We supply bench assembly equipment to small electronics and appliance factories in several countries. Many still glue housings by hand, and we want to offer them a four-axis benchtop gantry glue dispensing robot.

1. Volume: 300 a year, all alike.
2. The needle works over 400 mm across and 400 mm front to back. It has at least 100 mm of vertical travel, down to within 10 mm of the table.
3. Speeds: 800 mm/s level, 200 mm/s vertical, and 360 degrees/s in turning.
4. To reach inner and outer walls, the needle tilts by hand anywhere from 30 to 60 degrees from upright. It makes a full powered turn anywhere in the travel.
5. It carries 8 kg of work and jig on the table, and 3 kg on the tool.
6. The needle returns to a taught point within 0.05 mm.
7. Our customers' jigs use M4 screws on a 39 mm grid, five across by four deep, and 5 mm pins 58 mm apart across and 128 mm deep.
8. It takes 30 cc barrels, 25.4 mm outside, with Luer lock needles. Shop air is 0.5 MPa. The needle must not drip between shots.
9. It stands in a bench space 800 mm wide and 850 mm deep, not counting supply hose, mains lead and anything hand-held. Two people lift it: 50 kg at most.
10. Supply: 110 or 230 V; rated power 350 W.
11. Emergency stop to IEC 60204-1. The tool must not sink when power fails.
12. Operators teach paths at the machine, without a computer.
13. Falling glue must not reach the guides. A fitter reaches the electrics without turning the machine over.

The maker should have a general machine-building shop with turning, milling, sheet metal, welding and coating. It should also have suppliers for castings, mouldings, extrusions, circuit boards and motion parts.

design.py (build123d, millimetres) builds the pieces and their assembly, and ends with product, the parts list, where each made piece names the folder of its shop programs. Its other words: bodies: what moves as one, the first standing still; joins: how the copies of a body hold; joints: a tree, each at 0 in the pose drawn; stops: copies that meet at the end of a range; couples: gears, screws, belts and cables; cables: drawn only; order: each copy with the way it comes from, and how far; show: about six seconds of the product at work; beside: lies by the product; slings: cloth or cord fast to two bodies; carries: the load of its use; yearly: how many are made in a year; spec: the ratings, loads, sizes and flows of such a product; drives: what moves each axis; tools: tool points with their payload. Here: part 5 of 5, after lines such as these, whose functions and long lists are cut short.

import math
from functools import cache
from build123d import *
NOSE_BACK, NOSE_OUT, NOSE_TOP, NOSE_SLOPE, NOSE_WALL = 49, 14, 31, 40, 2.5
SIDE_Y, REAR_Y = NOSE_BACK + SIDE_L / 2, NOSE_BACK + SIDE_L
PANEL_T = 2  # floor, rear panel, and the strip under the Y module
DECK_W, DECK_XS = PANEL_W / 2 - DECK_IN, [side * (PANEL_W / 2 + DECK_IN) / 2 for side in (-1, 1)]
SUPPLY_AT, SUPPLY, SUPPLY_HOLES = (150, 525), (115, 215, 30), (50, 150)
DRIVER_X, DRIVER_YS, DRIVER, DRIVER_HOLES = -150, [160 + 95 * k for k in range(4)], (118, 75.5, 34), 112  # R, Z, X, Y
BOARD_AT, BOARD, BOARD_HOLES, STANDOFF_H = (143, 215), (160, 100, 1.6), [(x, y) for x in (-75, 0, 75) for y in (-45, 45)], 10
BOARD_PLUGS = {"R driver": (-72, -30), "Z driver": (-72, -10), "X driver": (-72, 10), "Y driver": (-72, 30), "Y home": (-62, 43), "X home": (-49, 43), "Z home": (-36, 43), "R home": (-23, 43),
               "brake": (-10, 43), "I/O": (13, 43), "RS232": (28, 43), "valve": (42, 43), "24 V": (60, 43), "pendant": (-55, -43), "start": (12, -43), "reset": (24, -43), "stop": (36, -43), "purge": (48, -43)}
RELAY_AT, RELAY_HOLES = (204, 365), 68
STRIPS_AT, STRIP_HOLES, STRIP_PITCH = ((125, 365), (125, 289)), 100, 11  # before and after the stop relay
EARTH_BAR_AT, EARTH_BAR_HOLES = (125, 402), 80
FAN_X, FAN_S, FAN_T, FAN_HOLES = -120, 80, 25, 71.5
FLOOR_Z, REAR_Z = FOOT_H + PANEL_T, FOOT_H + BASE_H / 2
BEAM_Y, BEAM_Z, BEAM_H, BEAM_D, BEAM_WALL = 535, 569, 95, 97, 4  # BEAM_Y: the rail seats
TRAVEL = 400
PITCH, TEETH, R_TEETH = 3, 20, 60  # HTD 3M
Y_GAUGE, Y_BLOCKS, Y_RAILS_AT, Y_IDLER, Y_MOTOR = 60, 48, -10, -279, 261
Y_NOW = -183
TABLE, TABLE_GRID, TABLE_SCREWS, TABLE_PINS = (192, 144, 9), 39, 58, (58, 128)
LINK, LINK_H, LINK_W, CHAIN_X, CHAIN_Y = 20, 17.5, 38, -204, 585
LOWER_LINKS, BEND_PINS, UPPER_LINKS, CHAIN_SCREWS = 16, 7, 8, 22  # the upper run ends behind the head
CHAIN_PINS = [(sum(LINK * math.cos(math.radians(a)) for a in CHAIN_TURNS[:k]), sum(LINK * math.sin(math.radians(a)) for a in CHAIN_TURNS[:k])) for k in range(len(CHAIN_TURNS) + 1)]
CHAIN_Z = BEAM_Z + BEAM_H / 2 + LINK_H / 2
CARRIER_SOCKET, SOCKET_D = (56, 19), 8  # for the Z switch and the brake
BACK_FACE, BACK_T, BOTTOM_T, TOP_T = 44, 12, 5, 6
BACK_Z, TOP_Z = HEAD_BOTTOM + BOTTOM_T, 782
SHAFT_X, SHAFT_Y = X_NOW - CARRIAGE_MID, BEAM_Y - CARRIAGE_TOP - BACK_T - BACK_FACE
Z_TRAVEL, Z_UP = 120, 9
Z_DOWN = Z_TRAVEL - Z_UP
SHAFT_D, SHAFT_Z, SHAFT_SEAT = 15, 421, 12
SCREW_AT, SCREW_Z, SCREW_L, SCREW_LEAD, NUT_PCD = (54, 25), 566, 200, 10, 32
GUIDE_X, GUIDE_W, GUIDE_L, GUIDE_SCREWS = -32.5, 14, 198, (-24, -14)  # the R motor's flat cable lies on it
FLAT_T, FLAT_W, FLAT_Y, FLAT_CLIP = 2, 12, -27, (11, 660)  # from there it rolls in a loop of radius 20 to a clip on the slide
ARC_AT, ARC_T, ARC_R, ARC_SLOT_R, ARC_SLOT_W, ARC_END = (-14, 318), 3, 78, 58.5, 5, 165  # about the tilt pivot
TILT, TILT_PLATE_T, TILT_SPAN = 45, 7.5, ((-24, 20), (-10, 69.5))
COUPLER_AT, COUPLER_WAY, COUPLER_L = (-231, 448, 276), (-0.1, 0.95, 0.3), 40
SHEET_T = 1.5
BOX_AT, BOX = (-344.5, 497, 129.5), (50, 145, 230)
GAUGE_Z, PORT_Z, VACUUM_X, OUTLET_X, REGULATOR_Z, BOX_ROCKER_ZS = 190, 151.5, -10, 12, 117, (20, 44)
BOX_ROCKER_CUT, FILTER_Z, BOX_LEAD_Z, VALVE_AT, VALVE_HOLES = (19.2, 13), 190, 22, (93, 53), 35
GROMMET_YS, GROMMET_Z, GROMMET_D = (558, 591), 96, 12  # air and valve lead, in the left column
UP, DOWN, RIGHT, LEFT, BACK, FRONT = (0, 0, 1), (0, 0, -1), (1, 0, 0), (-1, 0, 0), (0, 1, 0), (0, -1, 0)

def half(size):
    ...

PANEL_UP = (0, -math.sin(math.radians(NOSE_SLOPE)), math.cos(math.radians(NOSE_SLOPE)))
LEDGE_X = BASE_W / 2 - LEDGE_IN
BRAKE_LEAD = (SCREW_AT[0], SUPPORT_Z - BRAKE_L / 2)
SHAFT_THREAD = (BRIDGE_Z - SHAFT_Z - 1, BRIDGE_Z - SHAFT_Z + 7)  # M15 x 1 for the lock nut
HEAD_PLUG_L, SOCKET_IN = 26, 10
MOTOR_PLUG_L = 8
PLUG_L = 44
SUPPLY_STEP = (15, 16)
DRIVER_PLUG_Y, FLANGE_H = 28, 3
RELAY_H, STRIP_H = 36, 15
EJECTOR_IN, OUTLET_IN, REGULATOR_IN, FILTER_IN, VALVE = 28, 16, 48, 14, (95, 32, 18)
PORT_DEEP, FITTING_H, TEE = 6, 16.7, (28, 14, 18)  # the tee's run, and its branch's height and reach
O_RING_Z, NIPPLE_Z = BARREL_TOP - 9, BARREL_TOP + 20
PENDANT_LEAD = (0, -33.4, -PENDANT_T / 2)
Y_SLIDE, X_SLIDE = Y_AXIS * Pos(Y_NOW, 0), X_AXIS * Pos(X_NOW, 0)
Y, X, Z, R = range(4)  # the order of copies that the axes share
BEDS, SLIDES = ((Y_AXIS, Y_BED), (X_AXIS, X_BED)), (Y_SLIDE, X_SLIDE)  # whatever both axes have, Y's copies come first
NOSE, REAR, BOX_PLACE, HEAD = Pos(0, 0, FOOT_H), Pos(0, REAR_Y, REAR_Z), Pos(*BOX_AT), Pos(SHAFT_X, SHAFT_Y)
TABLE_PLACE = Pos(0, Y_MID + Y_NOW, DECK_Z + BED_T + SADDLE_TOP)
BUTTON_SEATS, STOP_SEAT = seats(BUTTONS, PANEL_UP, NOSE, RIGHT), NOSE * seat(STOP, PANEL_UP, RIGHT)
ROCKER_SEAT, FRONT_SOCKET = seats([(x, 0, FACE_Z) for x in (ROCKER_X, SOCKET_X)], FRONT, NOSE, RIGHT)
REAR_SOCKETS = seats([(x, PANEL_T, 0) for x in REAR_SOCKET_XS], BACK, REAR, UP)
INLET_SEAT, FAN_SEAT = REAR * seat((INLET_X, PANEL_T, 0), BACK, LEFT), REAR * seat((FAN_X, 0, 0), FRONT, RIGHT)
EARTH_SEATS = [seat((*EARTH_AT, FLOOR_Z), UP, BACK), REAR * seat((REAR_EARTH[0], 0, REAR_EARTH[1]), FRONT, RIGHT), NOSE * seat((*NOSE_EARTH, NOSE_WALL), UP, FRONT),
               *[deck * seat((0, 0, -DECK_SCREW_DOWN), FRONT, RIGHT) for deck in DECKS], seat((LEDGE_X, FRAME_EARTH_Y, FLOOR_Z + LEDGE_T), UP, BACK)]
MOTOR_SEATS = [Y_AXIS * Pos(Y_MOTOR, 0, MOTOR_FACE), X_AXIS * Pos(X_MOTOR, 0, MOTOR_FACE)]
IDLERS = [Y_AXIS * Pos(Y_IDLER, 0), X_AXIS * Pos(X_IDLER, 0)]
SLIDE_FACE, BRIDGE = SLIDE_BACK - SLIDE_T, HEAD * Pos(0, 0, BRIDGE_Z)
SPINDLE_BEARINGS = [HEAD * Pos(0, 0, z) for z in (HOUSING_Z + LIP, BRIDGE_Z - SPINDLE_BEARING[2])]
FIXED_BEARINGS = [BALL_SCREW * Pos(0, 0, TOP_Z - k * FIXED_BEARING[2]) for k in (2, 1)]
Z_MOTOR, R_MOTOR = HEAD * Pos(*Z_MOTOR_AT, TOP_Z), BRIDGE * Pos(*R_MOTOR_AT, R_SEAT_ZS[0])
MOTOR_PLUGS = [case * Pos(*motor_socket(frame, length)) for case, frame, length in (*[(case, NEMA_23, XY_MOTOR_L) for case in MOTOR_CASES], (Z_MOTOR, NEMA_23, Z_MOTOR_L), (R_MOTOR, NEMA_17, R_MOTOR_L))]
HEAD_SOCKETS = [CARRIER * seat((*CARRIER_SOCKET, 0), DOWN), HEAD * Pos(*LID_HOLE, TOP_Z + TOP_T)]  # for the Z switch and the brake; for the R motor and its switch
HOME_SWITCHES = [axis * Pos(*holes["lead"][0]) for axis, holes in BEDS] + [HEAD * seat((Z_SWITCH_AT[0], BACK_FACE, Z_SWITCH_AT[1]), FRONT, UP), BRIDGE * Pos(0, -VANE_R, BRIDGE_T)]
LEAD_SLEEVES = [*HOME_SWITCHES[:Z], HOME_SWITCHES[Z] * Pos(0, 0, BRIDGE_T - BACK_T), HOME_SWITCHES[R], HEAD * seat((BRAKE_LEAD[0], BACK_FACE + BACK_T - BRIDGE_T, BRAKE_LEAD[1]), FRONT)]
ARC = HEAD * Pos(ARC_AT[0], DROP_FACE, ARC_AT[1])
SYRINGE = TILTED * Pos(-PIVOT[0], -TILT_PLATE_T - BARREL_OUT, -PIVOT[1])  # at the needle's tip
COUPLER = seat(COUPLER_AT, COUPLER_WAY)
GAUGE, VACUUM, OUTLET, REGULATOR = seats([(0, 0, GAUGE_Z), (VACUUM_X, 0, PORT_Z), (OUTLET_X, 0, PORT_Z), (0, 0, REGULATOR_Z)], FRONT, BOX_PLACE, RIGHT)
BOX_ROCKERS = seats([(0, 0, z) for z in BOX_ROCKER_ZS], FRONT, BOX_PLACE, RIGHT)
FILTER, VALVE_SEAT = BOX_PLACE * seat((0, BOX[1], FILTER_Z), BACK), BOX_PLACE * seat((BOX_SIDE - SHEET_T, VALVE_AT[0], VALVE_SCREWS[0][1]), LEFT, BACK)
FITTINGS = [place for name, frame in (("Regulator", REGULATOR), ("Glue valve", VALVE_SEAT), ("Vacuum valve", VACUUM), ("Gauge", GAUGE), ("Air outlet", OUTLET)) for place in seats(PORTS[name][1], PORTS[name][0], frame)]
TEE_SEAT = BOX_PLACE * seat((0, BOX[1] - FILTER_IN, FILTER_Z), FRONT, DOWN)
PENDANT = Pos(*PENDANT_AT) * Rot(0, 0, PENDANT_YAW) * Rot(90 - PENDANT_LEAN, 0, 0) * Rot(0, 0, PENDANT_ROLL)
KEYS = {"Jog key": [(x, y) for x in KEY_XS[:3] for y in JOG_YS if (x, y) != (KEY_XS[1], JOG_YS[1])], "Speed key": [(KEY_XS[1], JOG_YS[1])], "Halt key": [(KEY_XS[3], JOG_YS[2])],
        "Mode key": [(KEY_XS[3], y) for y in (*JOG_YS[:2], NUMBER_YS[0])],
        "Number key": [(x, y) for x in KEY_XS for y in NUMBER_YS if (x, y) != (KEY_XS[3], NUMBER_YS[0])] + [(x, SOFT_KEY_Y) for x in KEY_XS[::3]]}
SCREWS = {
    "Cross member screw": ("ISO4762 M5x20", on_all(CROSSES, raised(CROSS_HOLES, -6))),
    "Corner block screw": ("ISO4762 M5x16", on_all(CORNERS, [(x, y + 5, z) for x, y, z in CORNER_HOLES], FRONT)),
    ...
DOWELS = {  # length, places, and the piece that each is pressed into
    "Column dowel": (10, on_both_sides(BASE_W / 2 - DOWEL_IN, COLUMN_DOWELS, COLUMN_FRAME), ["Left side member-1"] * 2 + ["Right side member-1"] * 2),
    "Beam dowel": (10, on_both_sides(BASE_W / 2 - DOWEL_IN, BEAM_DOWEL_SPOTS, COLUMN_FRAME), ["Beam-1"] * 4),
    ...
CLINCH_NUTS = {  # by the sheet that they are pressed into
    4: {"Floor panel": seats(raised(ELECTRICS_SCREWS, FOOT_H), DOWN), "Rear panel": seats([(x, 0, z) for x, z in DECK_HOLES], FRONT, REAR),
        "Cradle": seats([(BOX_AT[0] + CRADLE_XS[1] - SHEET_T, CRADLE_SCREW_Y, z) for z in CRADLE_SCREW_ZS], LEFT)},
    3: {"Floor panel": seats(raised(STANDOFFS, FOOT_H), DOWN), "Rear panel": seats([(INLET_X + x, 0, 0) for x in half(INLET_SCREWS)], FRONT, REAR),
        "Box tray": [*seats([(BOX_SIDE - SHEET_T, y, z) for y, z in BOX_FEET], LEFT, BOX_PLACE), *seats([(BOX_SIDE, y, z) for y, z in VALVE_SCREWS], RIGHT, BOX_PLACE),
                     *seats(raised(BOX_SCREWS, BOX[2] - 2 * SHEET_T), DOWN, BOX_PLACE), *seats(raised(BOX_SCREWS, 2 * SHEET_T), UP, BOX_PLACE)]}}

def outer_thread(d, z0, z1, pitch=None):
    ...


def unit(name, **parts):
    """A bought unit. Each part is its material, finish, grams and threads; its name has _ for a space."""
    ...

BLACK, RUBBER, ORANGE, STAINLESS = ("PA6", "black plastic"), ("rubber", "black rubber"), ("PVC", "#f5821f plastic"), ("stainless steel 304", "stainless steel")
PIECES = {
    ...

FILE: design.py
    **unit("teach pendant with colour screen and keypad, 5 V", Pendant_front=("ABS", "#2b2d30 plastic", 240), Pendant_back=("ABS", ORANGE[1], 110), Pendant_screen=("glass", "#3a4a68 plastic", 25),
           Jog_key=("silicone", "#6b5558 plastic", 0.2), Speed_key=("silicone", "#f08c68 plastic", 0.2), Halt_key=("silicone", "#e0505c plastic", 0.2), Mode_key=("silicone", "#48aef0 plastic", 0.2),
           Number_key=("silicone", "#dde4ee plastic", 0.2), Enter_key=("silicone", "#dde4ee plastic", 0.3), Pendant_elbow=(*ORANGE, 18)),
    **unit("moulded D plug DE-9 with thumbscrews", Pendant_plug=(*ORANGE, 16), Plug_screw=(*ORANGE, 2, outer_thread(3, 1.1, 5))),
}
PIECES["Shaft"]["threads"] = [outer_thread(SHAFT_D, *SHAFT_THREAD, 1)]


def each(name, count=None, share=0, shares=1):
    count = (count or len({**SCREWS, **DOWELS}[name][1])) // shares
    return [f"{name}-{share * count + k + 1}" for k in range(count)]


def one(*names, number=1):
    return [f"{name}-{number}" for name in names]


def all_of(*names):
    return [copy for name in names for copy in each(name)]


def at(frame, *point):
    return [round(v, 3) for v in (frame * Pos(*point)).position]


def way(frame, direction=UP, length=1):
    return [round(v, 4) for v in Vector(at(frame, *Vector(direction) * 1000)).sub(frame.position) * length / 1000]


def home_vane(axis):
    return [f"Home vane-{axis + 1}", *each("Vane screw", None, axis, 3)]


def home_switch(axis):
    return [f"Home switch-{axis + 1}", *each("Switch screw", None, axis, 4)]


def belt_slide(axis):
    return [*one("Belt clamp", "Belt keeper", number=axis + 1), *each("Rail block", 8, axis, 2), *home_vane(axis),
            *[copy for name in ("Block screw", "Belt clamp screw", "Keeper screw") for copy in each(name, None, axis, 2)]]

BODIES = {
    "frame": [],
    "table": [*one("Saddle", "Table"), *belt_slide(Y), *all_of("Table screw", "Table dowel", "Jig screw")],
    "y rotor": [*one("Axis motor shaft", "Axis pulley"), *each("Pulley set screw", None, Y, 2)], "y idler": ["Idler wheel-1"],
    "carriage": [*one("X carriage", "Back plate", "Bottom plate", "Top plate", "Head cover", "Head lid", "Chain carrier", "Z rail", "Screw mount", "Screw shim", "Screw support", "End bearing outer ring", "Brake", "Z motor", "Z belt",
                      "Lead guide", "Tube coupler"), *belt_slide(X), *home_switch(Z), "Motor plug-3", "Lead sleeve-3", "Lead sleeve-5", *each("Nut", 10)[4:],
                 *[copy for name in ("Fixed bearing outer ring", "Z buffer", "Z buffer sleeve", "Head socket", "Head socket nut", "Head plug", "Coupler collar") for copy in each(name, 2)],
                 *all_of("Carriage dowel", "Rail dowel", "Top dowel", "Buffer screw", "Back plate screw", "Z rail screw", "Support screw", "Brake screw", "Guide screw", "Top plate screw", "Z motor screw", "Bottom plate screw",
                         "Head cover screw", "Carrier screw", "Chain head screw")],
    "x rotor": [*one("Axis motor shaft", "Axis pulley", number=2), *each("Pulley set screw", None, X, 2)], "x idler": ["Idler wheel-2"],
    "ball screw": [*one("Ball screw", "Screw lock nut", "End bearing inner ring", "Screw circlip", "Brake disc", "Z pulley"), *each("Z pulley set screw", None, 0, 2), *each("Fixed bearing inner ring", 2)],
    "z rotor": ["Z motor shaft-1", "Z pulley-2", *each("Z pulley set screw", None, 1, 2)],
    "slide": [*one("Z slide", "Spindle housing", "Bridge plate", "Ball nut", "Outer spacer", "R motor", "R belt", "Lead clip", "Spindle shim"), "Motor plug-4", "Lead sleeve-4", *each("Z rail block", 2),
              *each("Spindle bearing outer ring", 2), *home_vane(Z), *home_switch(R),
              *all_of("Slide dowel", "Bridge dowel", "Z block screw", "Housing screw", "Bridge plate screw", "Ball nut screw", "R motor screw", "Clip screw")],
    "r rotor": [*one("R motor shaft", "R pulley"), *each("R pulley set screw")],
    "spindle": [*one("Shaft", "Shaft circlip", "Inner spacer", "Shaft lock nut", "Shaft pulley", "R vane", "Shaft clamp", "Drop bracket", "Arc plate"),
                *each("Spindle bearing inner ring", 2), *all_of("Shaft pulley set screw", "R vane screw", "Shaft clamp screw", "Arc plate screw")],
    "syringe": [*one("Tilt plate", "Pivot screw", "Tilt washer", "Holder bar", "Barrel ring", "Nose plate", "Syringe barrel", "Syringe piston", "Needle", "Syringe adapter", "Adapter O-ring"),
                *all_of("Tilt clamp screw", "Holder bar screw", "Barrel ring screw", "Nose plate screw", "Barrel clamp screw", "Luer clamp screw")],
}


def joint(name, kind, on, moves, frame, direction=UP, **more):
    return {"name": name, "type": kind, "on": on, "moves": moves, "at": at(frame, 0, 0, 0), "axis": way(frame, direction), **more}


def rotor(name, on, frame):
    return joint(name, "hinge", on, name, frame)


TILT_RANGE = [20 - TILT, ARC_END - 90 - TILT]
JOINTS = [
    joint("y", "slide", "frame", "table", Y_SLIDE, RIGHT, range=[Y_RAILS_AT + x - Y_NOW for x in half(TRAVEL)]),
    joint("x", "slide", "frame", "carriage", X_SLIDE, RIGHT, range=[x - SHAFT_X for x in half(TRAVEL)]),
    joint("z", "slide", "carriage", "slide", BRIDGE, range=[-Z_DOWN, Z_UP]),
    joint("r", "hinge", "slide", "spindle", SPINDLE_BEARINGS[0], range=[-180, 180]),
    joint("needle tilt", "hinge", "spindle", "syringe", ARC, FRONT, range=TILT_RANGE, holds_by=["Tilt washer-1", "Arc plate-1"]),
    rotor("y rotor", "frame", MOTOR_SEATS[Y]), rotor("y idler", "frame", IDLERS[Y]), rotor("x rotor", "frame", MOTOR_SEATS[X]), rotor("x idler", "frame", IDLERS[X]),
    rotor("ball screw", "carriage", FIXED_BEARINGS[0]), rotor("z rotor", "carriage", Z_MOTOR), rotor("r rotor", "slide", R_MOTOR),
]
COUPLES = [
    *[couple for axis, name in ((Y, "y"), (X, "x")) for couple in (
        {"follows": f"{name} rotor", "drive": name, "ratio": -360 / (TEETH * PITCH), "between": one("Axis pulley", "Belt clamp", number=axis + 1), "belt": f"{name.upper()} belt-1"},
        {"follows": f"{name} idler", "drive": f"{name} rotor", "between": one("Idler wheel", "Axis pulley", number=axis + 1), "belt": f"{name.upper()} belt-1"})],
    {"follows": "ball screw", "drive": "z", "ratio": -360 / SCREW_LEAD, "between": one("Ball screw", "Ball nut"), "unit": True},
    {"follows": "z rotor", "drive": "ball screw", "between": ["Z pulley-2", "Z pulley-1"], "belt": "Z belt-1"},
    {"follows": "r rotor", "drive": "r", "between": one("R pulley", "Shaft pulley"), "belt": "R belt-1"},
]


def put(names, direction=None, travel=40, frame=Location(), **more):
    return {"put": [names] if isinstance(names, str) else names, **({"from": way(frame, direction), "travel": travel} if direction else {}), **more}


def fasten(name, share=0, shares=1, travel=12):
    """One step for each way in that these screws have."""
    standard, places = SCREWS[name]
    steps = {}
    for copy in each(name, None, share, shares):
        steps.setdefault(tuple(way(places[int(copy.split("-")[-1]) - 1])), []).append(copy)
    return [put(names, direction, float(standard.split("x")[-1]) + travel) for direction, names in steps.items()]


def group(name, *steps):
    return {"group": name, "steps": list(steps)}


def pin(name, share=0, shares=1):
    """Presses in dowels that go in the same way."""
    names = each(name, None, share, shares)
    return put(names, UP, 20, DOWELS[name][1][share * len(names)])


def wound(name):
    return {"put": [name], "in_place": "wound"}


def clinch(sheet):
    """The copies of the clinch nuts in one sheet, with their places."""
    return [(f"M{d} clinch nut-{k + 1}", place) for d, sheets in CLINCH_NUTS.items() for k, (name, place) in enumerate((name, place) for name in sheets for place in sheets[name]) if name == sheet]


def press_nuts(sheet):
    return [put(name, UP, 8, place) for name, place in clinch(sheet)]


def earth(number):
    """Washer and tag on the floor panel, the rear panel, the nose, a half of the deck or the frame, and what holds them."""
    frame = EARTH_SEATS[number - 1]
    holder = [put(f"Earth screw-{number}", DOWN, 20, frame), put(f"Earth nut-{number}", UP, 12, frame)] if number < len(EARTH_SEATS) else fasten("Frame earth screw")
    return [put(f"Toothed washer-{number}", UP, 12, frame), put(f"Earth tag-{number}", UP, 12, frame), *holder]


def belt_drive(axis, bed):
    """The motor, the idler, the belt and the rails of one belt axis, built on its bed."""
    name, frame, number = "yx"[axis], BEDS[axis][0], axis + 1
    return [
        group(f"{name} motor", put(one("Axis motor", "Axis motor shaft", number=number)), put(f"Axis pulley-{number}", UP, 30, frame), *fasten("Pulley set screw", axis, 2),
              put(f"Motor plate-{number}", UP, 40, frame), *fasten("Motor screw", axis, 2, 70)),
        group(f"{name} jack", put(f"Jack block-{number}"), *fasten("Jack screw", axis, 2)),
        group(f"{name} axis", put(bed), put(f"@{name} jack", DOWN, 130, frame), *fasten("Jack block screw", axis, 2, 90), put(f"@{name} motor", DOWN, 130, frame),
              put(f"Idler washer-{number}", UP, 15, frame), put(one("Idler wheel", "Idler sleeve", number=number), UP, 25, frame), *fasten("Idler screw", axis, 2),
              put(f"Idler nut-{number}", path=[way(frame, DOWN, 10), way(frame, LEFT, 50)]), wound(f"{name.upper()} belt-1"),
              put([f"Belt clamp-{number}", f"Lead sleeve-{number}"], UP, 25, frame), put(f"Belt keeper-{number}", BACK, 20, frame), *fasten("Keeper screw", axis, 2),
              *fasten("Tensioning screw", axis, 2, 90),  # these are only started until the jack screw has tensioned the belt
              put(each("Rail", 4, axis, 2), UP, 25, frame), *fasten("Rail screw", axis, 2))]


def home(axis, vane_from, switch_from):
    return [put(f"Home vane-{axis + 1}", vane_from, 20), *fasten("Vane screw", axis, 3), put(f"Home switch-{axis + 1}", switch_from, 25), *fasten("Switch screw", axis, 4)]


def belt_slider(axis, slide):
    frame = BEDS[axis][0]
    return [put(each("Rail block", 8, axis, 2), LEFT, 250, frame), put(slide, UP, 40, frame), *fasten("Block screw", axis, 2, 25), *fasten("Belt clamp screw", axis, 2),
            *home(axis, way(frame, LEFT), way(frame)), put(each("Stop block", 4, axis, 2), UP, 25, frame), *fasten("Stop block screw", axis, 2), put(each("Buffer", 4, axis, 2), UP, 25, frame)]


def bolt_column(share, name, outward):
    """A column goes sideways onto its dowels in the base."""
    return [pin("Column dowel", share, 2), put(name, outward), *fasten("Column bolt", share, 2, 30)]


def screw_beam(share, outward):
    return [put(each("Column sleeve", 16, share, 2), outward), *fasten("Beam screw", share, 2)]


def pairs(name, travel=40):
    return [put(f"{name}-1", LEFT, travel), put(f"{name}-2", RIGHT, travel)]


PANEL_IN = [-v for v in PANEL_UP]
KEY_COPIES = [copy for name, spots in KEYS.items() for copy in each(name, len(spots))]
ORDER = [
    put(one("Left side member", "Right side member")), *earth(6), put(each("Cross member", 3), UP, 60), *fasten("Cross member screw"), put(each("Slot nut", 8), BACK, 130),
    put(each("Corner block", 2), FRONT), *fasten("Corner block screw"),
    group("nose", put("Nose-1"), *earth(3), put(each("Button switch", 3) + each("Button", 3), PANEL_UP), put(each("Button nut", 3), PANEL_IN), put(one("Stop switch", "Stop button"), PANEL_UP, 45), put("Stop nut-1", PANEL_IN, 45),
          put(one("Mains switch", "Mains rocker"), FRONT), put("D socket-1", BACK, 60), put(each("Jack post", 6)[:2], FRONT, 25)),
    put("@nose", FRONT, 70), *pairs("Nose cap"), *fasten("Nose cap screw"),
    group("floor", put("Floor panel-1"), *press_nuts("Floor panel"), put([*one("Power supply", "Stop relay", "Earth bar"), *each("Terminal strip", 2), *each("Stepper driver", 4), *each("Standoff", 6)], UP), *fasten("Supply screw"),
          *fasten("Electrics screw", travel=35), *earth(1), put("Motion board-1", UP), *fasten("Board screw")),
    put("@floor", DOWN, 60), *fasten("Floor screw"), put(each("Foot", 4), DOWN, 20),
    group("rear", put("Rear panel-1"), *press_nuts("Rear panel"), *earth(2), put(["Fan-1", *each("D socket", 3)[1:]], FRONT), put(["Mains inlet-1", *each("Jack post", 6)[2:]], BACK), *fasten("Inlet screw"), *fasten("Fan screw"), put(each("Nut", 10)[:4], FRONT)),
    put("@rear", BACK, 50), *fasten("Rear panel screw"), pin("Bed dowel"), put("Deck strip-1", UP),

    *belt_drive(Y, "Y bed-1"), put("@y axis", UP, 110), *fasten("Y bed screw"), *belt_slider(Y, "Saddle-1"), put("Motor plug-1", path=[[-40, 0, 0], [0, 0, 120]]),
    put(each("Y end plate", 2), UP), *fasten("End plate screw"), put("Y cover-1", UP), *fasten("Y cover screw"), pin("Table dowel"), put("Table-1", UP), *fasten("Table screw"), *fasten("Jig screw"),

    *belt_drive(X, "Beam-1"), group("bridge", put("@x axis"), *belt_slider(X, "X carriage-1"), pin("Beam dowel", 0, 2), pin("Beam dowel", 1, 2)),
    *bolt_column(0, "Left column-1", LEFT), put("@bridge", RIGHT), *screw_beam(0, LEFT), *bolt_column(1, "Right column-1", RIGHT), *screw_beam(1, RIGHT),
    put(each("Column cap", 2), UP), *fasten("Column cap screw"), put(each("Column grommet", 2), LEFT, 20), put("Motor plug-2", path=[[-12, 0, 0], [0, 40, 0]]),
    put(each("Cover spacer", 4), FRONT, 20), put("Beam cover-1", FRONT), *fasten("Beam cover screw"), put("Motor hatch-1", BACK), *fasten("Hatch screw"),
    # Y is now clocked square to X, with the cross members eased on their ledges

    group("back", put("Back plate-1"), pin("Rail dowel"), pin("Top dowel"), put(["Lead sleeve-3", "Lead sleeve-5"], BACK, 15)),
    pin("Carriage dowel"), put("@back", FRONT), *fasten("Back plate screw"), put("Z rail-1", FRONT), *fasten("Z rail screw"), put(each("Z rail block", 2), UP, 200),
    group("z slide", put("Z slide-1"), pin("Slide dowel")), put("@z slide", FRONT), *fasten("Z block screw"),
    group("spindle", put("Shaft-1"), put("Shaft circlip-1", UP, 150), put(one("Spindle bearing inner ring", "Spindle bearing outer ring"), UP, 150), put(one("Inner spacer", "Outer spacer"), UP, 150),
          put(one("Spindle bearing inner ring", "Spindle bearing outer ring", number=2), UP, 70), put("Shaft lock nut-1", UP, 60)),
    group("housing", put("Spindle housing-1"), pin("Bridge dowel"), put("Spindle shim-1", UP, 100), put("@spindle", UP, 300)), put("@housing", FRONT, 50), *fasten("Housing screw"),
    group("screw", put(one("Ball screw", "Ball nut")), put(one("End bearing inner ring", "End bearing outer ring"), DOWN), put("Screw circlip-1", DOWN), put("Bridge plate-1", UP, 140), put("Lead sleeve-4", UP, 20), *fasten("Ball nut screw"),
          put(one("R motor", "R motor shaft"), DOWN), *fasten("R motor screw"), put("Screw mount-1", UP, 60), put("Screw shim-1", UP, 50),
          *[put(one("Fixed bearing inner ring", "Fixed bearing outer ring", number=k), UP, 50) for k in (1, 2)], put("Screw lock nut-1", UP)),
    put("@screw", UP, 260), *fasten("Bridge plate screw"), put("Screw support-1", DOWN, 70), *fasten("Support screw"), put(one("Brake", "Brake disc"), DOWN, 60), *fasten("Brake screw"),
    *home(Z, UP, FRONT), *[group(f"z stop {k}", put(f"Z buffer sleeve-{k}"), *fasten("Buffer screw", k - 1, 2), put(f"Z buffer-{k}", FRONT, 16)) for k in (1, 2)],
    put("@z stop 1", FRONT, 110), put("@z stop 2", path=[[0, -10, 0], [60, 0, 0]]),
    put("Motor plug-4", LEFT, 12), put("Lead clip-1", FRONT), *fasten("Clip screw"), put("R pulley-1", UP, 30), *fasten("R pulley set screw"),
    put("Home switch-4", UP, 25), *fasten("Switch screw", R, 4), group("shaft pulley", put("Shaft pulley-1"), put("R vane-1", DOWN, 20), *fasten("R vane screw")),
    put("@shaft pulley", UP), *fasten("Shaft pulley set screw"), wound("R belt-1"),
    group("top", put("Top plate-1"), put(one("Z motor", "Z motor shaft"), DOWN), *fasten("Z motor screw", travel=50), put(each("Nut", 10)[4:8], UP, 20), put("Head socket-2", UP, 20), put("Head socket nut-2", DOWN, 20)),
    # The screws of support, ball nut and mount are only started until the top plate is on; the first two are tightened with the slide low, the mount with it up
    put("@top", UP, 70), *fasten("Top plate screw"), put(each("Z pulley", 2), UP, 25), *fasten("Z pulley set screw"), wound("Z belt-1"), put("Lead guide-1", LEFT), *fasten("Guide screw"),
    group("carrier", put("Chain carrier-1"), put("Head socket-1", DOWN, 20), put("Head socket nut-1", UP, 20)),
    put("Bottom plate-1", DOWN, 90), *fasten("Bottom plate screw"), put("Drag chain-1", BACK, 70), *fasten("Chain foot screw"), put("@carrier", BACK, 120), *fasten("Carrier screw"),
    *fasten("Chain head screw"), put(each("Nut", 10)[8:], DOWN, 20), put("Head plug-1", DOWN, 12), put("Motor plug-3", LEFT, 12),
    group("cover", put("Head cover-1"), put("Head lid-1", UP, 90)), put("@cover", UP, 330), *fasten("Head cover screw"), put("Head plug-2", UP, 30),

    put("Drop bracket-1", BACK), put("Shaft clamp-1", FRONT), *fasten("Shaft clamp screw"),
    group("holder", put("Tilt plate-1"), put("Holder bar-1", FRONT), *fasten("Holder bar screw"), put(one("Barrel ring", "Nose plate"), FRONT), *fasten("Barrel ring screw"), *fasten("Nose plate screw"),
          put("Arc plate-1", BACK), put("Pivot screw-1", BACK, 20), put("Tilt washer-1", BACK, 20), *fasten("Tilt clamp screw")),
    put("@holder", FRONT), *fasten("Arc plate screw"),
    put(one("Syringe barrel", "Syringe piston"), UP, 110, SYRINGE), *fasten("Barrel clamp screw"), *fasten("Luer clamp screw"), put("Needle-1", DOWN, 20, SYRINGE),
    group("adapter", put("Syringe adapter-1"), put("Adapter O-ring-1", DOWN, 20, SYRINGE)), put("@adapter", UP, 25, SYRINGE, turn={"at": at(SYRINGE, 0, 0, 0), "axis": way(SYRINGE), "angle": 90}),
    put(["Tube coupler-1", *each("Coupler collar", 2)], FRONT),

    group("box", put("Box tray-1"), *press_nuts("Box tray"), put("Glue valve-1", LEFT, 60), *fasten("Valve screw", travel=30), put("Regulator-1", path=[[0, 45, 0], [-60, 0, 0]]), put("Regulator nut-1", FRONT),
          put("Vacuum valve-1", path=[[0, 35, 0], [-40, 0, 0]]), put("Vacuum valve nut-1", FRONT), put(one("Air outlet", "Outlet collar"), FRONT), put("Bulkhead nut-1", path=[[0, 20, 0], [0, 25, 0], [-50, 0, 0]]),
          put(one("Gauge", "Gauge dial", "Gauge pointer"), FRONT), put("Gauge nut-1", path=[[0, 35, 0], [-60, 0, 0]]), put(each("Box switch", 2) + each("Box rocker", 2), FRONT),
          put(one("Air filter", "Box grommet"), BACK), put("Bulkhead nut-2", path=[[0, -20, 0], [-50, 0, 0]]), put("Air tee-1", UP, 8, TEE_SEAT),
          *[put(name, path=[way(place, UP, 36), [-60, 0, 0]]) for name, place in zip(each("Air fitting", len(FITTINGS)), FITTINGS)], put(each("Box foot", 4), RIGHT, 20), put("Box cover-1", LEFT, 70), *fasten("Box top screw")),
    group("cradle", put("Cradle-1"), *press_nuts("Cradle"), put("@box", UP, 100), *fasten("Box bottom screw")),
    put("Box bracket-1", FRONT, 130), *fasten("Bracket screw"), put("@cradle", LEFT), *fasten("Cradle screw"),
    # All leads are laid and plugged in from above while the base is open; the deck's halves close it last
    *[group(f"deck {number}", put(f"Deck-{number}"), *earth(3 + number)) for number in (1, 2)], *[put(f"@deck {number}", BACK, 610) for number in (1, 2)], *fasten("Deck screw"),
    put([*one("Pendant front", "Pendant back", "Pendant screen", "Enter key", "Pendant elbow"), *KEY_COPIES], LEFT, 120), put(["Pendant plug-1", *each("Plug screw", 2)], FRONT),
]


def cable(d, finish, *legs):
    """Each leg is a body and its points. The cable bends inside a corner (x, y, z) or (x, y, z, radius), and hangs through a point (x, y, z, 0)."""
    spots = [(body, Vector(*tuple(point)[:3]), (*point, 3.3 * d)[3]) for body, *points in legs for point in points]
    through = []
    for k, (body, point, radius) in enumerate(spots):
        before, after = point - spots[max(k - 1, 0)][1], spots[min(k + 1, len(spots) - 1)][1] - point
        if radius and before.length and after.length:
            cut = radius * math.tan(math.radians(before.get_angle(after)) / 2)
            marks = [(point - before.normalized() * cut, before), (point + after.normalized() * cut, after)]
        else:
            marks = [(point, before.normalized() + after.normalized() if before.length and after.length else before + after)]
        through += [[body, [round(v, 2) for v in mark], [round(v, 3) for v in heading.normalized()]] for mark, heading in marks
                    if not through or (mark - Vector(through[-1][1])).length > 1]
    return {"d": d, "finish": finish, "through": through}


def lead(d, *corners, finish="black rubber"):
    return cable(d, finish, ("frame", *corners))


def twin(*corners, apart=(2.4, 0, 0)):
    """A red and a black core side by side."""
    return [lead(2, *[Vector(corner) + Vector(apart) * side for corner in corners], finish=finish) for side, finish in ((-0.5, RED), (0.5, "black plastic"))]


def pigtail(count, body, *corners):
    """The thin cores of a switch or of the brake, side by side."""
    return [cable(1, finish, (body, *[Vector(corner) + Vector(0.7, 0, 0.7) * (k - (count - 1) / 2) for corner in corners])) for k, finish in enumerate((RED, BLACK[1], GREY)[:count])]


def drop(terminal, level):
    """From a level above the electrics down to a terminal."""
    return [(*terminal[:2], level), terminal]


def rise(terminal, level):
    return drop(terminal, level)[::-1]


def plug(name):
    return (BOARD_AT[0] + BOARD_PLUGS[name][0], BOARD_AT[1] + BOARD_PLUGS[name][1], FLOOR_Z + STANDOFF_H + BOARD[2])


def into_terminal(across, level):
    """Down behind the board, and into the side of its 24 V screw terminal."""
    x, y, z = plug("24 V")
    return [(x + across, y + 26, level), (x + across, y + 26, z + 5), (x + across, y, z + 1)]


def driver(axis, x):
    return (DRIVER_X + x, DRIVER_YS["RZXY".index(axis)] + DRIVER_PLUG_Y, FLOOR_Z + DRIVER[2])


def link(d, finish, start, end, level):
    return lead(d, *rise(start, level), *drop(end, level), finish=finish)


LIVE, SWITCHED, FEED, PLUS, MINUS = 0, 1, 6, 1, -1


def pole(strip, k, bar):
    """Way k of a terminal strip, behind its fuse or on the 0 V bar; the seventh is the feed."""
    return (STRIPS_AT[strip][0] + (k - 3) * STRIP_PITCH, STRIPS_AT[strip][1] + 14 * bar, FLOOR_Z + STRIP_H)


def earth_way(k):
    return (EARTH_BAR_AT[0] + (k - 3.5) * 8, EARTH_BAR_AT[1], FLOOR_Z + STRIP_H)


def supply(x):
    return (SUPPLY_AT[0] + x, SUPPLY_AT[1] - (SUPPLY[1] - SUPPLY_STEP[0]) / 2, FLOOR_Z + SUPPLY_STEP[1])


def relay(x, y):
    return (RELAY_AT[0] + x, RELAY_AT[1] + y, FLOOR_Z + RELAY_H)


def tag(number, out=14):
    return [at(EARTH_SEATS[number - 1], x, 0, 3) for x in (-20 - out, -20)]


def fitting(number, out=0):
    """From the bottom of a push-in fitting to so far outside it."""
    return [at(FITTINGS[number - 1], 0, 0, z) for z in (2, FITTING_H + out)]


def behind_panel(frame, depth, x=0, y=0, out=24):
    return [at(frame, x, y, -depth), at(frame, x, y, -depth - out)]


def into_motor(axis, out=26):
    return [at(MOTOR_PLUGS[axis], -MOTOR_PLUG_L - x, 0, 0) for x in (out, 0)]


def up_column(row, y, top):
    """From the base through the left side member, and up the column in its inner or outer row."""
    x, level = (-281, 80) if row == "inner" else (-290, 64)
    return [(-215, y, level), (x, y, level), (x, y, top)]


def along_chain(y, x=CHAIN_X - 39):
    """The legs from the beam's top through the drag chain."""
    bend, top = CHAIN_X + (LOWER_LINKS - 0.5) * LINK, CHAIN_Z + CHAIN_PINS[-1][1]
    radius = (top - CHAIN_Z) / 2
    return ("frame", (x, y, CHAIN_Z), (bend + radius, y, CHAIN_Z, radius)), ("carriage", (bend + radius, y, top, radius))


UPPER_RUN, TUBE, EARTH, RED, GREY = CHAIN_Z + CHAIN_PINS[-1][1], "clear", "#7fb82e plastic", "red plastic", "grey plastic"
CORES = ((PLUS, RED), (MINUS, BLACK[1]))
FLAT_X, FLAT_LOOP_Z = GUIDE_X + SHEET_T + FLAT_T / 2 + 0.1, 575
FLAT_R = (FLAT_CLIP[0] - FLAT_X) / 2
Z_SOCKET_TOP, Z_SOCKET_OVER = at(HEAD_SOCKETS[0], 0, 0, -SOCKET_IN), at(HEAD_SOCKETS[0], 0, 0, -SOCKET_IN - 14)

# Rails. Mains, 110 or 230 V, 3.7 A at most: inlet with a 5 A fuse, two-pole rocker, power supply.
# Earth: from the inlet to the earth bar, and from that one lead each to the supply and to studs in the floor, the frame, the rear panel, the nose and both halves of the deck; each has a toothed washer on bare metal.
# 24 V, 14.6 A, on 2.5 mm2 to the first terminal strip. Its fuses: 2 A, the motion board (0.3 A), which makes 5 V (0.7 A; pendant, driver inputs) and 3.3 V (0.2 A); 1 A, the fan (0.1 A);
#   1 A, the stop's first contact and the relay's coil; all on 0.5 mm2. 10 A, on 1.5 mm2, through the stop relay to the second strip.
# 24 V switched, from the second strip: 4 A for each of the four drivers (7 A together at most), on 0.75 mm2; 1 A for the board's outputs to the glue valve (0.13 A) and the Z brake (0.21 A). Each load has its own 0 V core.
# The stop's second contact tells the board, which shuts the valve, brakes X, Y and Z to rest in 0.2 s and R in 0.4 s, and closes the Z brake; the relay cuts the drivers 0.5 s after the press, whatever the board does (IEC 60204-1, category 1).
#   Without power the brake is closed; the board opens it only once the Z driver holds. Homing then runs Z, R, X, Y.
# Y and X motors, 3 A, and Z motor, 2.8 A, on four cores of 0.75 mm2; R motor, 1.5 A, on 0.34 mm2: one driver each, with step, direction and enable from the board. No encoders.
# Four home switches, 24 V, and three buttons: opto-coupled inputs of the board. The R switch shares the R motor's cable, and the brake the Z switch's. The glue valve has three cores.
# Pendant, and the rear RS232 socket: the board's two serial ports. The rear I/O socket: a start input and a busy output. On the regulator box, one rocker cuts the valve off and one opens it by hand.
# The head comes off by three plugs, and the bridge by the drivers' and the board's. Wire ends are crimped after threading; the earth leads of the deck part at a blade connector.
CABLES = [
    lead(6, *behind_panel(INLET_SEAT, 20), (218, 560, REAR_Z), (218, 130, REAR_Z), *behind_panel(ROCKER_SEAT, 17, 6, 5, 45)[::-1]),
    lead(6, *behind_panel(ROCKER_SEAT, 17, -6, -5, 60), (208, 140, 84), *drop(supply(45), 84)),
    lead(2.5, *behind_panel(INLET_SEAT, 20, 7, 9), *drop(earth_way(4), 81), finish=EARTH),
    lead(2.5, *rise(earth_way(0), 48), (72, 402, 48), *tag(1), finish=EARTH),
    lead(2.5, *rise(earth_way(5), 62), (171, 600, 62), *tag(2), finish=EARTH),
    lead(2.5, *rise(earth_way(2), 64), (212, 300, 64), (212, 130, 60), *tag(3, 40), finish=EARTH),
    lead(2.5, *rise(earth_way(1), 98), (DECK_XS[0] - 34, 560, 98), *tag(4), finish=EARTH),
    lead(2.5, *rise(earth_way(3), 98), (DECK_XS[1] - 34, 560, 98), *tag(5), finish=EARTH),
    lead(2.5, *rise(earth_way(7), 62), (LEDGE_X, 410, 62), *tag(6), finish=EARTH),
    link(2.5, EARTH, earth_way(6), supply(28), 48),
    *[link(3.5, finish, supply(-28 - 7 * bar), pole(LIVE, FEED, bar), 54 - 4 * bar) for bar, finish in CORES],
    link(3, RED, pole(LIVE, 5, PLUS), relay(-8, 14), 70), link(3, RED, relay(8, 14), pole(SWITCHED, FEED, PLUS), 76), link(3, BLACK[1], pole(LIVE, 5, MINUS), pole(SWITCHED, FEED, MINUS), 68),
    *[lead(2, *rise(pole(LIVE, 0, bar), 54 + 2 * bar), *into_terminal(2.5 + 2.5 * bar, 54 + 2 * bar), finish=finish) for bar, finish in CORES],
    lead(2, *rise(pole(SWITCHED, 4, PLUS), 48), *into_terminal(-5, 48), finish=RED),
    *[lead(2, *rise(pole(LIVE, 1, bar), 44), (-62 + 1.2 * bar, 400, 44), (-62 + 1.2 * bar, REAR_Y - 45, 44), *[(FAN_X + FAN_S / 2 - 3 + 1.2 * bar, y, 44) for y in (REAR_Y - 40, REAR_Y - FAN_T)], finish=finish) for bar, finish in CORES],
    *[link(2.5, finish, pole(SWITCHED, k, bar), driver(axis, 3 * bar), 64 + 3 * k) for k, axis in enumerate("YXZR") for bar, finish in CORES],
    *[link(4, GREY, plug(f"{axis} driver"), driver(axis, 32), 78) for axis in "YXZR"],
    lead(2, *behind_panel(STOP_SEAT, 36, 4.2, 0, 16), *drop(pole(LIVE, 2, PLUS), 70), finish=RED), lead(2, *behind_panel(STOP_SEAT, 36, 1.8, 0, 16), *drop(relay(-6, -14), 70), finish=RED),
    link(2, BLACK[1], relay(6, -14), pole(LIVE, 2, MINUS), 64),
    *twin(*behind_panel(STOP_SEAT, 36, -3), *drop(plug("stop"), 62)),
    *[core for button, name in zip(BUTTON_SEATS, ("start", "reset", "purge")) for core in twin(*behind_panel(button, 30), *drop(plug(name), 66))],
    *[core for switch, x in zip(BOX_ROCKERS, (-40, -48)) for core in twin(*behind_panel(switch, 17, 5, out=8), *drop(at(VALVE_SEAT, x, 13, 18), BOX_AT[2] + 34))],
    lead(4, *behind_panel(FRONT_SOCKET, NOSE_WALL + 12, out=60), *drop(plug("pendant"), 52), finish=GREY),
    *[lead(4, *behind_panel(socket, PANEL_T + 12), (60, 420, 92), *drop(plug(name), 92), finish=GREY) for socket, name in zip(REAR_SOCKETS, ("RS232", "I/O"))],
    lead(3, *rise(at(HOME_SWITCHES[Y], 0, 0, 0), 90), *drop(plug("Y home"), 90), finish=GREY),
    lead(6, *rise(driver("Y", -32), 78), (-110, 602, 78), *into_motor(Y)),
    lead(6, *rise(driver("X", -32), 76), (-215, 480, 64), *up_column("outer", 569.6, BEAM_Z), (-150, 560, BEAM_Z), *into_motor(X, 200)),
    lead(3, *rise(plug("X home"), 86), (-80, 581, 64), *up_column("outer", 581, 583)[1:], (-262, 581, 583), *behind_panel(HOME_SWITCHES[X], 0, out=22)[::-1], finish=GREY),
    cable(3, GREY, ("frame", *rise(plug("Z home"), 86), (-70, 576, 64), *up_column("outer", 576, 577)[1:], (CHAIN_X - 44, 573, 577)), *along_chain(573, CHAIN_X - 44),
          ("carriage", (-85, 573, UPPER_RUN), (-85, 545, 665), *[at(HEAD_SOCKETS[0], 0, 0, HEAD_PLUG_L + z) for z in (30, 0)])),
    lead(3, *rise(plug("brake"), 86), (60, 350, 80), (18, 417, 75), finish=GREY),
    *pigtail(3, "carriage", *behind_panel(HOME_SWITCHES[Z], 0, out=BACK_T + 4.5), at(HEAD, CARRIER_SOCKET[0], BACK_FACE + BACK_T + 4.5, Z_SOCKET_OVER[2]), Z_SOCKET_OVER, Z_SOCKET_TOP),
    *pigtail(2, "carriage", *behind_panel(LEAD_SLEEVES[-1], -2, out=BACK_T + 5), *[at(HEAD, 72, BACK_FACE + BACK_T + 5, z) for z in (BRAKE_LEAD[1] + 18, Z_SOCKET_OVER[2])], Z_SOCKET_OVER, Z_SOCKET_TOP),
    cable(6, "black rubber", ("frame", *rise(driver("Z", -32), 86), (-205, 400, 86), *up_column("inner", 575.5, 548), (CHAIN_X - 37, 577, 548)), *along_chain(586, CHAIN_X - 37),
          ("carriage", (-141, 586, UPPER_RUN), *into_motor(Z))),
    lead(3, *rise(plug("R home"), 94), (-200, 270, 94), (-212, 330, 94), finish=GREY),
    cable(6, "black rubber", ("frame", *rise(driver("R", -32), 94), (-214, 300, 94), *up_column("inner", 581.4, 548), (CHAIN_X - 37, 584, 548)), *along_chain(593, CHAIN_X - 37),
          ("carriage", (-118, 593, UPPER_RUN), (-118, 598, 820, 26), (-60, 560, 816, 0), (-16, 538, 816, 0), (4, 508, 814, 0), (-6, 476, 816, 0), (-45, 456, 826, 0), *[at(HEAD_SOCKETS[1], 0, 0, HEAD_PLUG_L + z) for z in (20, 0)])),
    cable(FLAT_T, GREY, ("carriage", *behind_panel(HEAD_SOCKETS[1], SOCKET_IN, out=8), at(HEAD, FLAT_X, FLAT_Y, TOP_Z - 12), (*at(HEAD, FLAT_X, FLAT_Y, FLAT_LOOP_Z), FLAT_R)),
          ("slide", (*at(HEAD, FLAT_CLIP[0], FLAT_Y, FLAT_LOOP_Z), FLAT_R), at(HEAD, FLAT_CLIP[0], FLAT_Y, into_motor(R)[1][2]), into_motor(R)[1])),
    *pigtail(3, "slide", *rise(at(HOME_SWITCHES[R], 0, 0, 0), into_motor(R)[1][2] + 3), Vector(into_motor(R)[1]) + Vector(0, 0, 3)),
    lead(4, *rise(plug("valve"), 99), (-150, GROMMET_YS[1], 99), (-230, GROMMET_YS[1], 88), (-278, GROMMET_YS[1], 88), (-290, GROMMET_YS[1], GROMMET_Z), (BOX_AT[0], GROMMET_YS[1], GROMMET_Z),
         (BOX_AT[0], 664, GROMMET_Z), at(BOX_PLACE, 0, 167, BOX_LEAD_Z), at(BOX_PLACE, 0, 120, BOX_LEAD_Z), *drop(at(VALVE_SEAT, -56, 13, 11), BOX_AT[2] + BOX_LEAD_Z)),

    # Air: filter, regulator with its gauge, valve, outlet. A branch behind the filter drives the ejector, which draws on the valve's exhaust, so that the needle doesn't drip
    *[lead(4, *corners, finish=TUBE) for corners in (
        [at(TEE_SEAT, 5, 0, TEE[1]), at(BOX_PLACE, 0, BOX[1] - FILTER_IN - TEE[1], REGULATOR_Z + 10), fitting(1)[0]],
        [*fitting(2, 16), at(BOX_PLACE, -18, 84, 135), at(BOX_PLACE, -18, 84, 170), *fitting(9, 20)[::-1]],
        [fitting(3)[0], (*fitting(3)[1], 0), *drop(fitting(4)[0], fitting(3)[0][2])],
        [*rise(fitting(5)[0], fitting(10)[0][2]), fitting(10)[0]],
        [*rise(fitting(6)[0], fitting(8)[0][2]), *fitting(8, 18)[::-1]],
        [at(TEE_SEAT, 0, 0, TEE[1] + 2), at(TEE_SEAT, 0, 0, TEE[0] + 10), *fitting(7, 14)[::-1]])],
    cable(6, TUBE, ("frame", at(OUTLET, 0, 0, 8), at(OUTLET, 0, 0, 42), (-336, 455, 225), (-336, 460, GROMMET_Z), (-336, GROMMET_YS[0], GROMMET_Z), (-279, GROMMET_YS[0], GROMMET_Z), (-279, GROMMET_YS[0], 200),
                    (-281, 569.6, 300), (-281, 569.6, 548), (CHAIN_X - 37, 570, 548)), *along_chain(579.5, CHAIN_X - 37),
          ("carriage", (-100, 579.5, UPPER_RUN), (-139, 550, 700), (-139, 497, 685), (-140, 495, 580, 0), (-145, 495, 497, 0),
           (-174, 498, 427, 0), (-221, 501, 342, 0), at(COUPLER, 0, 0, 46), (*at(COUPLER, 0, 0, COUPLER_L / 2), 0), COUPLER_AT)),
    cable(4, TUBE, ("carriage", COUPLER_AT, (*at(COUPLER, 0, 0, -COUPLER_L / 2), 0), at(COUPLER, 0, 0, -36), (-246, 399, 304, 0)), ("syringe", (-250, 399, 350, 0), (-236, 411, 386, 0), at(SYRINGE, 0, 0, NIPPLE_Z + 13), at(SYRINGE, 0, 0, NIPPLE_Z))),
    lead(6, at(FRONT_SOCKET, 0, 0, PLUG_L), at(FRONT_SOCKET, 0, 0, PLUG_L + 20), (-238, -62, 22, 0), (-272, -52, 12, 0), (-303, -36, 7, 0), (-328, 0, 5, 0), (-335, 60, 4, 0), (-319, 153, 3, 0), (-310, 270, 3.5, 0),
         at(PENDANT, *PENDANT_LEAD), finish=ORANGE[1]),
]

product = {
    "name": "Benchtop glue dispensing robot, four axes",
    "yearly": 300,
    "pieces": PIECES,
    "bodies": BODIES,
    "joins": [["Head lid-1", "Head cover-1", "weld"], ["Mains switch-1", "Nose-1", "snap"], *[[switch, "Box tray-1", "snap"] for switch in each("Box switch", 2)],
              *[[nut, f"{sheet}-1", "press"] for sheet in ("Floor panel", "Rear panel", "Box tray", "Cradle") for nut, _ in clinch(sheet)],
              *[[ring, sleeve, "press"] for ring, sleeve in zip(each("Z buffer", 2), each("Z buffer sleeve", 2))], *[[pad, stop, "glue"] for pad, stop in zip(each("Buffer", 4), each("Stop block", 4))],
              *[[dowel, host, "press"] for name, (_, _, hosts) in DOWELS.items() for dowel, host in zip(each(name), hosts)], ["End bearing outer ring-1", "Screw support-1", "press"],
              *[[plug, motor, "press"] for plug, motor in zip(each("Motor plug", 4), (*each("Axis motor", 2), *one("Z motor", "R motor")))],
              *[[plug, socket, "snap"] for plug, socket in zip(each("Head plug", 2), each("Head socket", 2))],
              ["Shaft clamp-1", "Shaft-1", "clamp"], ["Drop bracket-1", "Shaft-1", "clamp"],
              ["Needle-1", "Syringe barrel-1", "press"],  # a Luer lock: a taper that a quarter turn draws tight
              *[["Adapter O-ring-1", other, "press"] for other in one("Syringe adapter", "Syringe barrel")],  # a bayonet, which the squeezed ring's friction keeps from turning back
              *[[sleeve, f"{plate}-1", "press"] for sleeve, plate in zip(each("Lead sleeve", 5), ("Y bed", "Beam", "Back plate", "Bridge plate", "Back plate"))],
              ["Gauge dial-1", "Gauge-1", "press"], ["Gauge pointer-1", "Gauge dial-1", "press"]],
    "joints": JOINTS,
    "couples": COUPLES,
    "stops": [{"joint": "needle tilt", "at": TILT_RANGE[0], "between": ["Tilt plate-1", "Arc plate screw-1"]}, {"joint": "needle tilt", "at": TILT_RANGE[1], "between": ["Tilt clamp screw-1", "Arc plate-1"]}],
    "slings": [["Drag chain-1", "frame", "carriage"]],  # a link chain
    # peak: the holding torque; rated: half of it, kept to about 400 rpm. The ramps follow the motors' curves: Y and X go from 3 m/s2 (44 N asked of 99, with payload, rotor and drag)
    # or from 2 m/s2 (34 N) in the half of the travel nearer the motor, down to 1.5 m/s2 at top speed (28 N of 50); Z, whose rotor and screw add 14 kg, from 3 m/s2 (118 N of 339) down to 0.7 m/s2 (74 N of 120)
    "drives": [
        {"joint": "y", "by": one("Axis motor", "Axis motor shaft"), "rated": 99, "peak": 199, "speed": 800},
        {"joint": "x", "by": one("Axis motor", "Axis motor shaft", number=2), "rated": 99, "peak": 199, "speed": 800},
        {"joint": "z", "by": one("Z motor", "Z motor shaft"), "rated": 339, "peak": 678, "speed": 200, "brake": True},
        {"joint": "r", "by": one("R motor", "R motor shaft"), "rated": 0.63, "peak": 1.26, "speed": 360}],
    # The needle stands 25 off the shaft: the controller is taught that offset, and moves X and Y with R. With the needle tilted past 45 degrees it limits R near the columns
    "tools": [{"on": "Needle-1", "at": at(SYRINGE, 0, 0, 0), "payload_kg": 3}, {"on": "Table-1", "at": at(TABLE_PLACE, 0, 0, TABLE[2]), "payload_kg": 8}],
    "carries": [{"on": ["Table-1"], "newtons": 80}],
    "cables": CABLES,
    "beside": ["Pendant front-1"],
    "order": ORDER,
    "show": [{"move": {"y": 230, "x": 40}, "seconds": 1.2}, {"move": {"z": -108}, "seconds": 0.8}, {"move": {"x": 110}, "seconds": 0.7}, {"move": {"r": 90}, "seconds": 0.5},
             {"move": {"y": 300}, "seconds": 0.7}, {"move": {"r": 170}, "seconds": 0.4}, {"move": {"x": 60}, "seconds": 0.6}, {"move": {"z": 0}, "seconds": 0.5}, {"move": {"x": 0, "y": 0, "r": 0}, "seconds": 1.2}],
    "spec": {"grams": 45000, "volts": 230, "watts": 350},
}
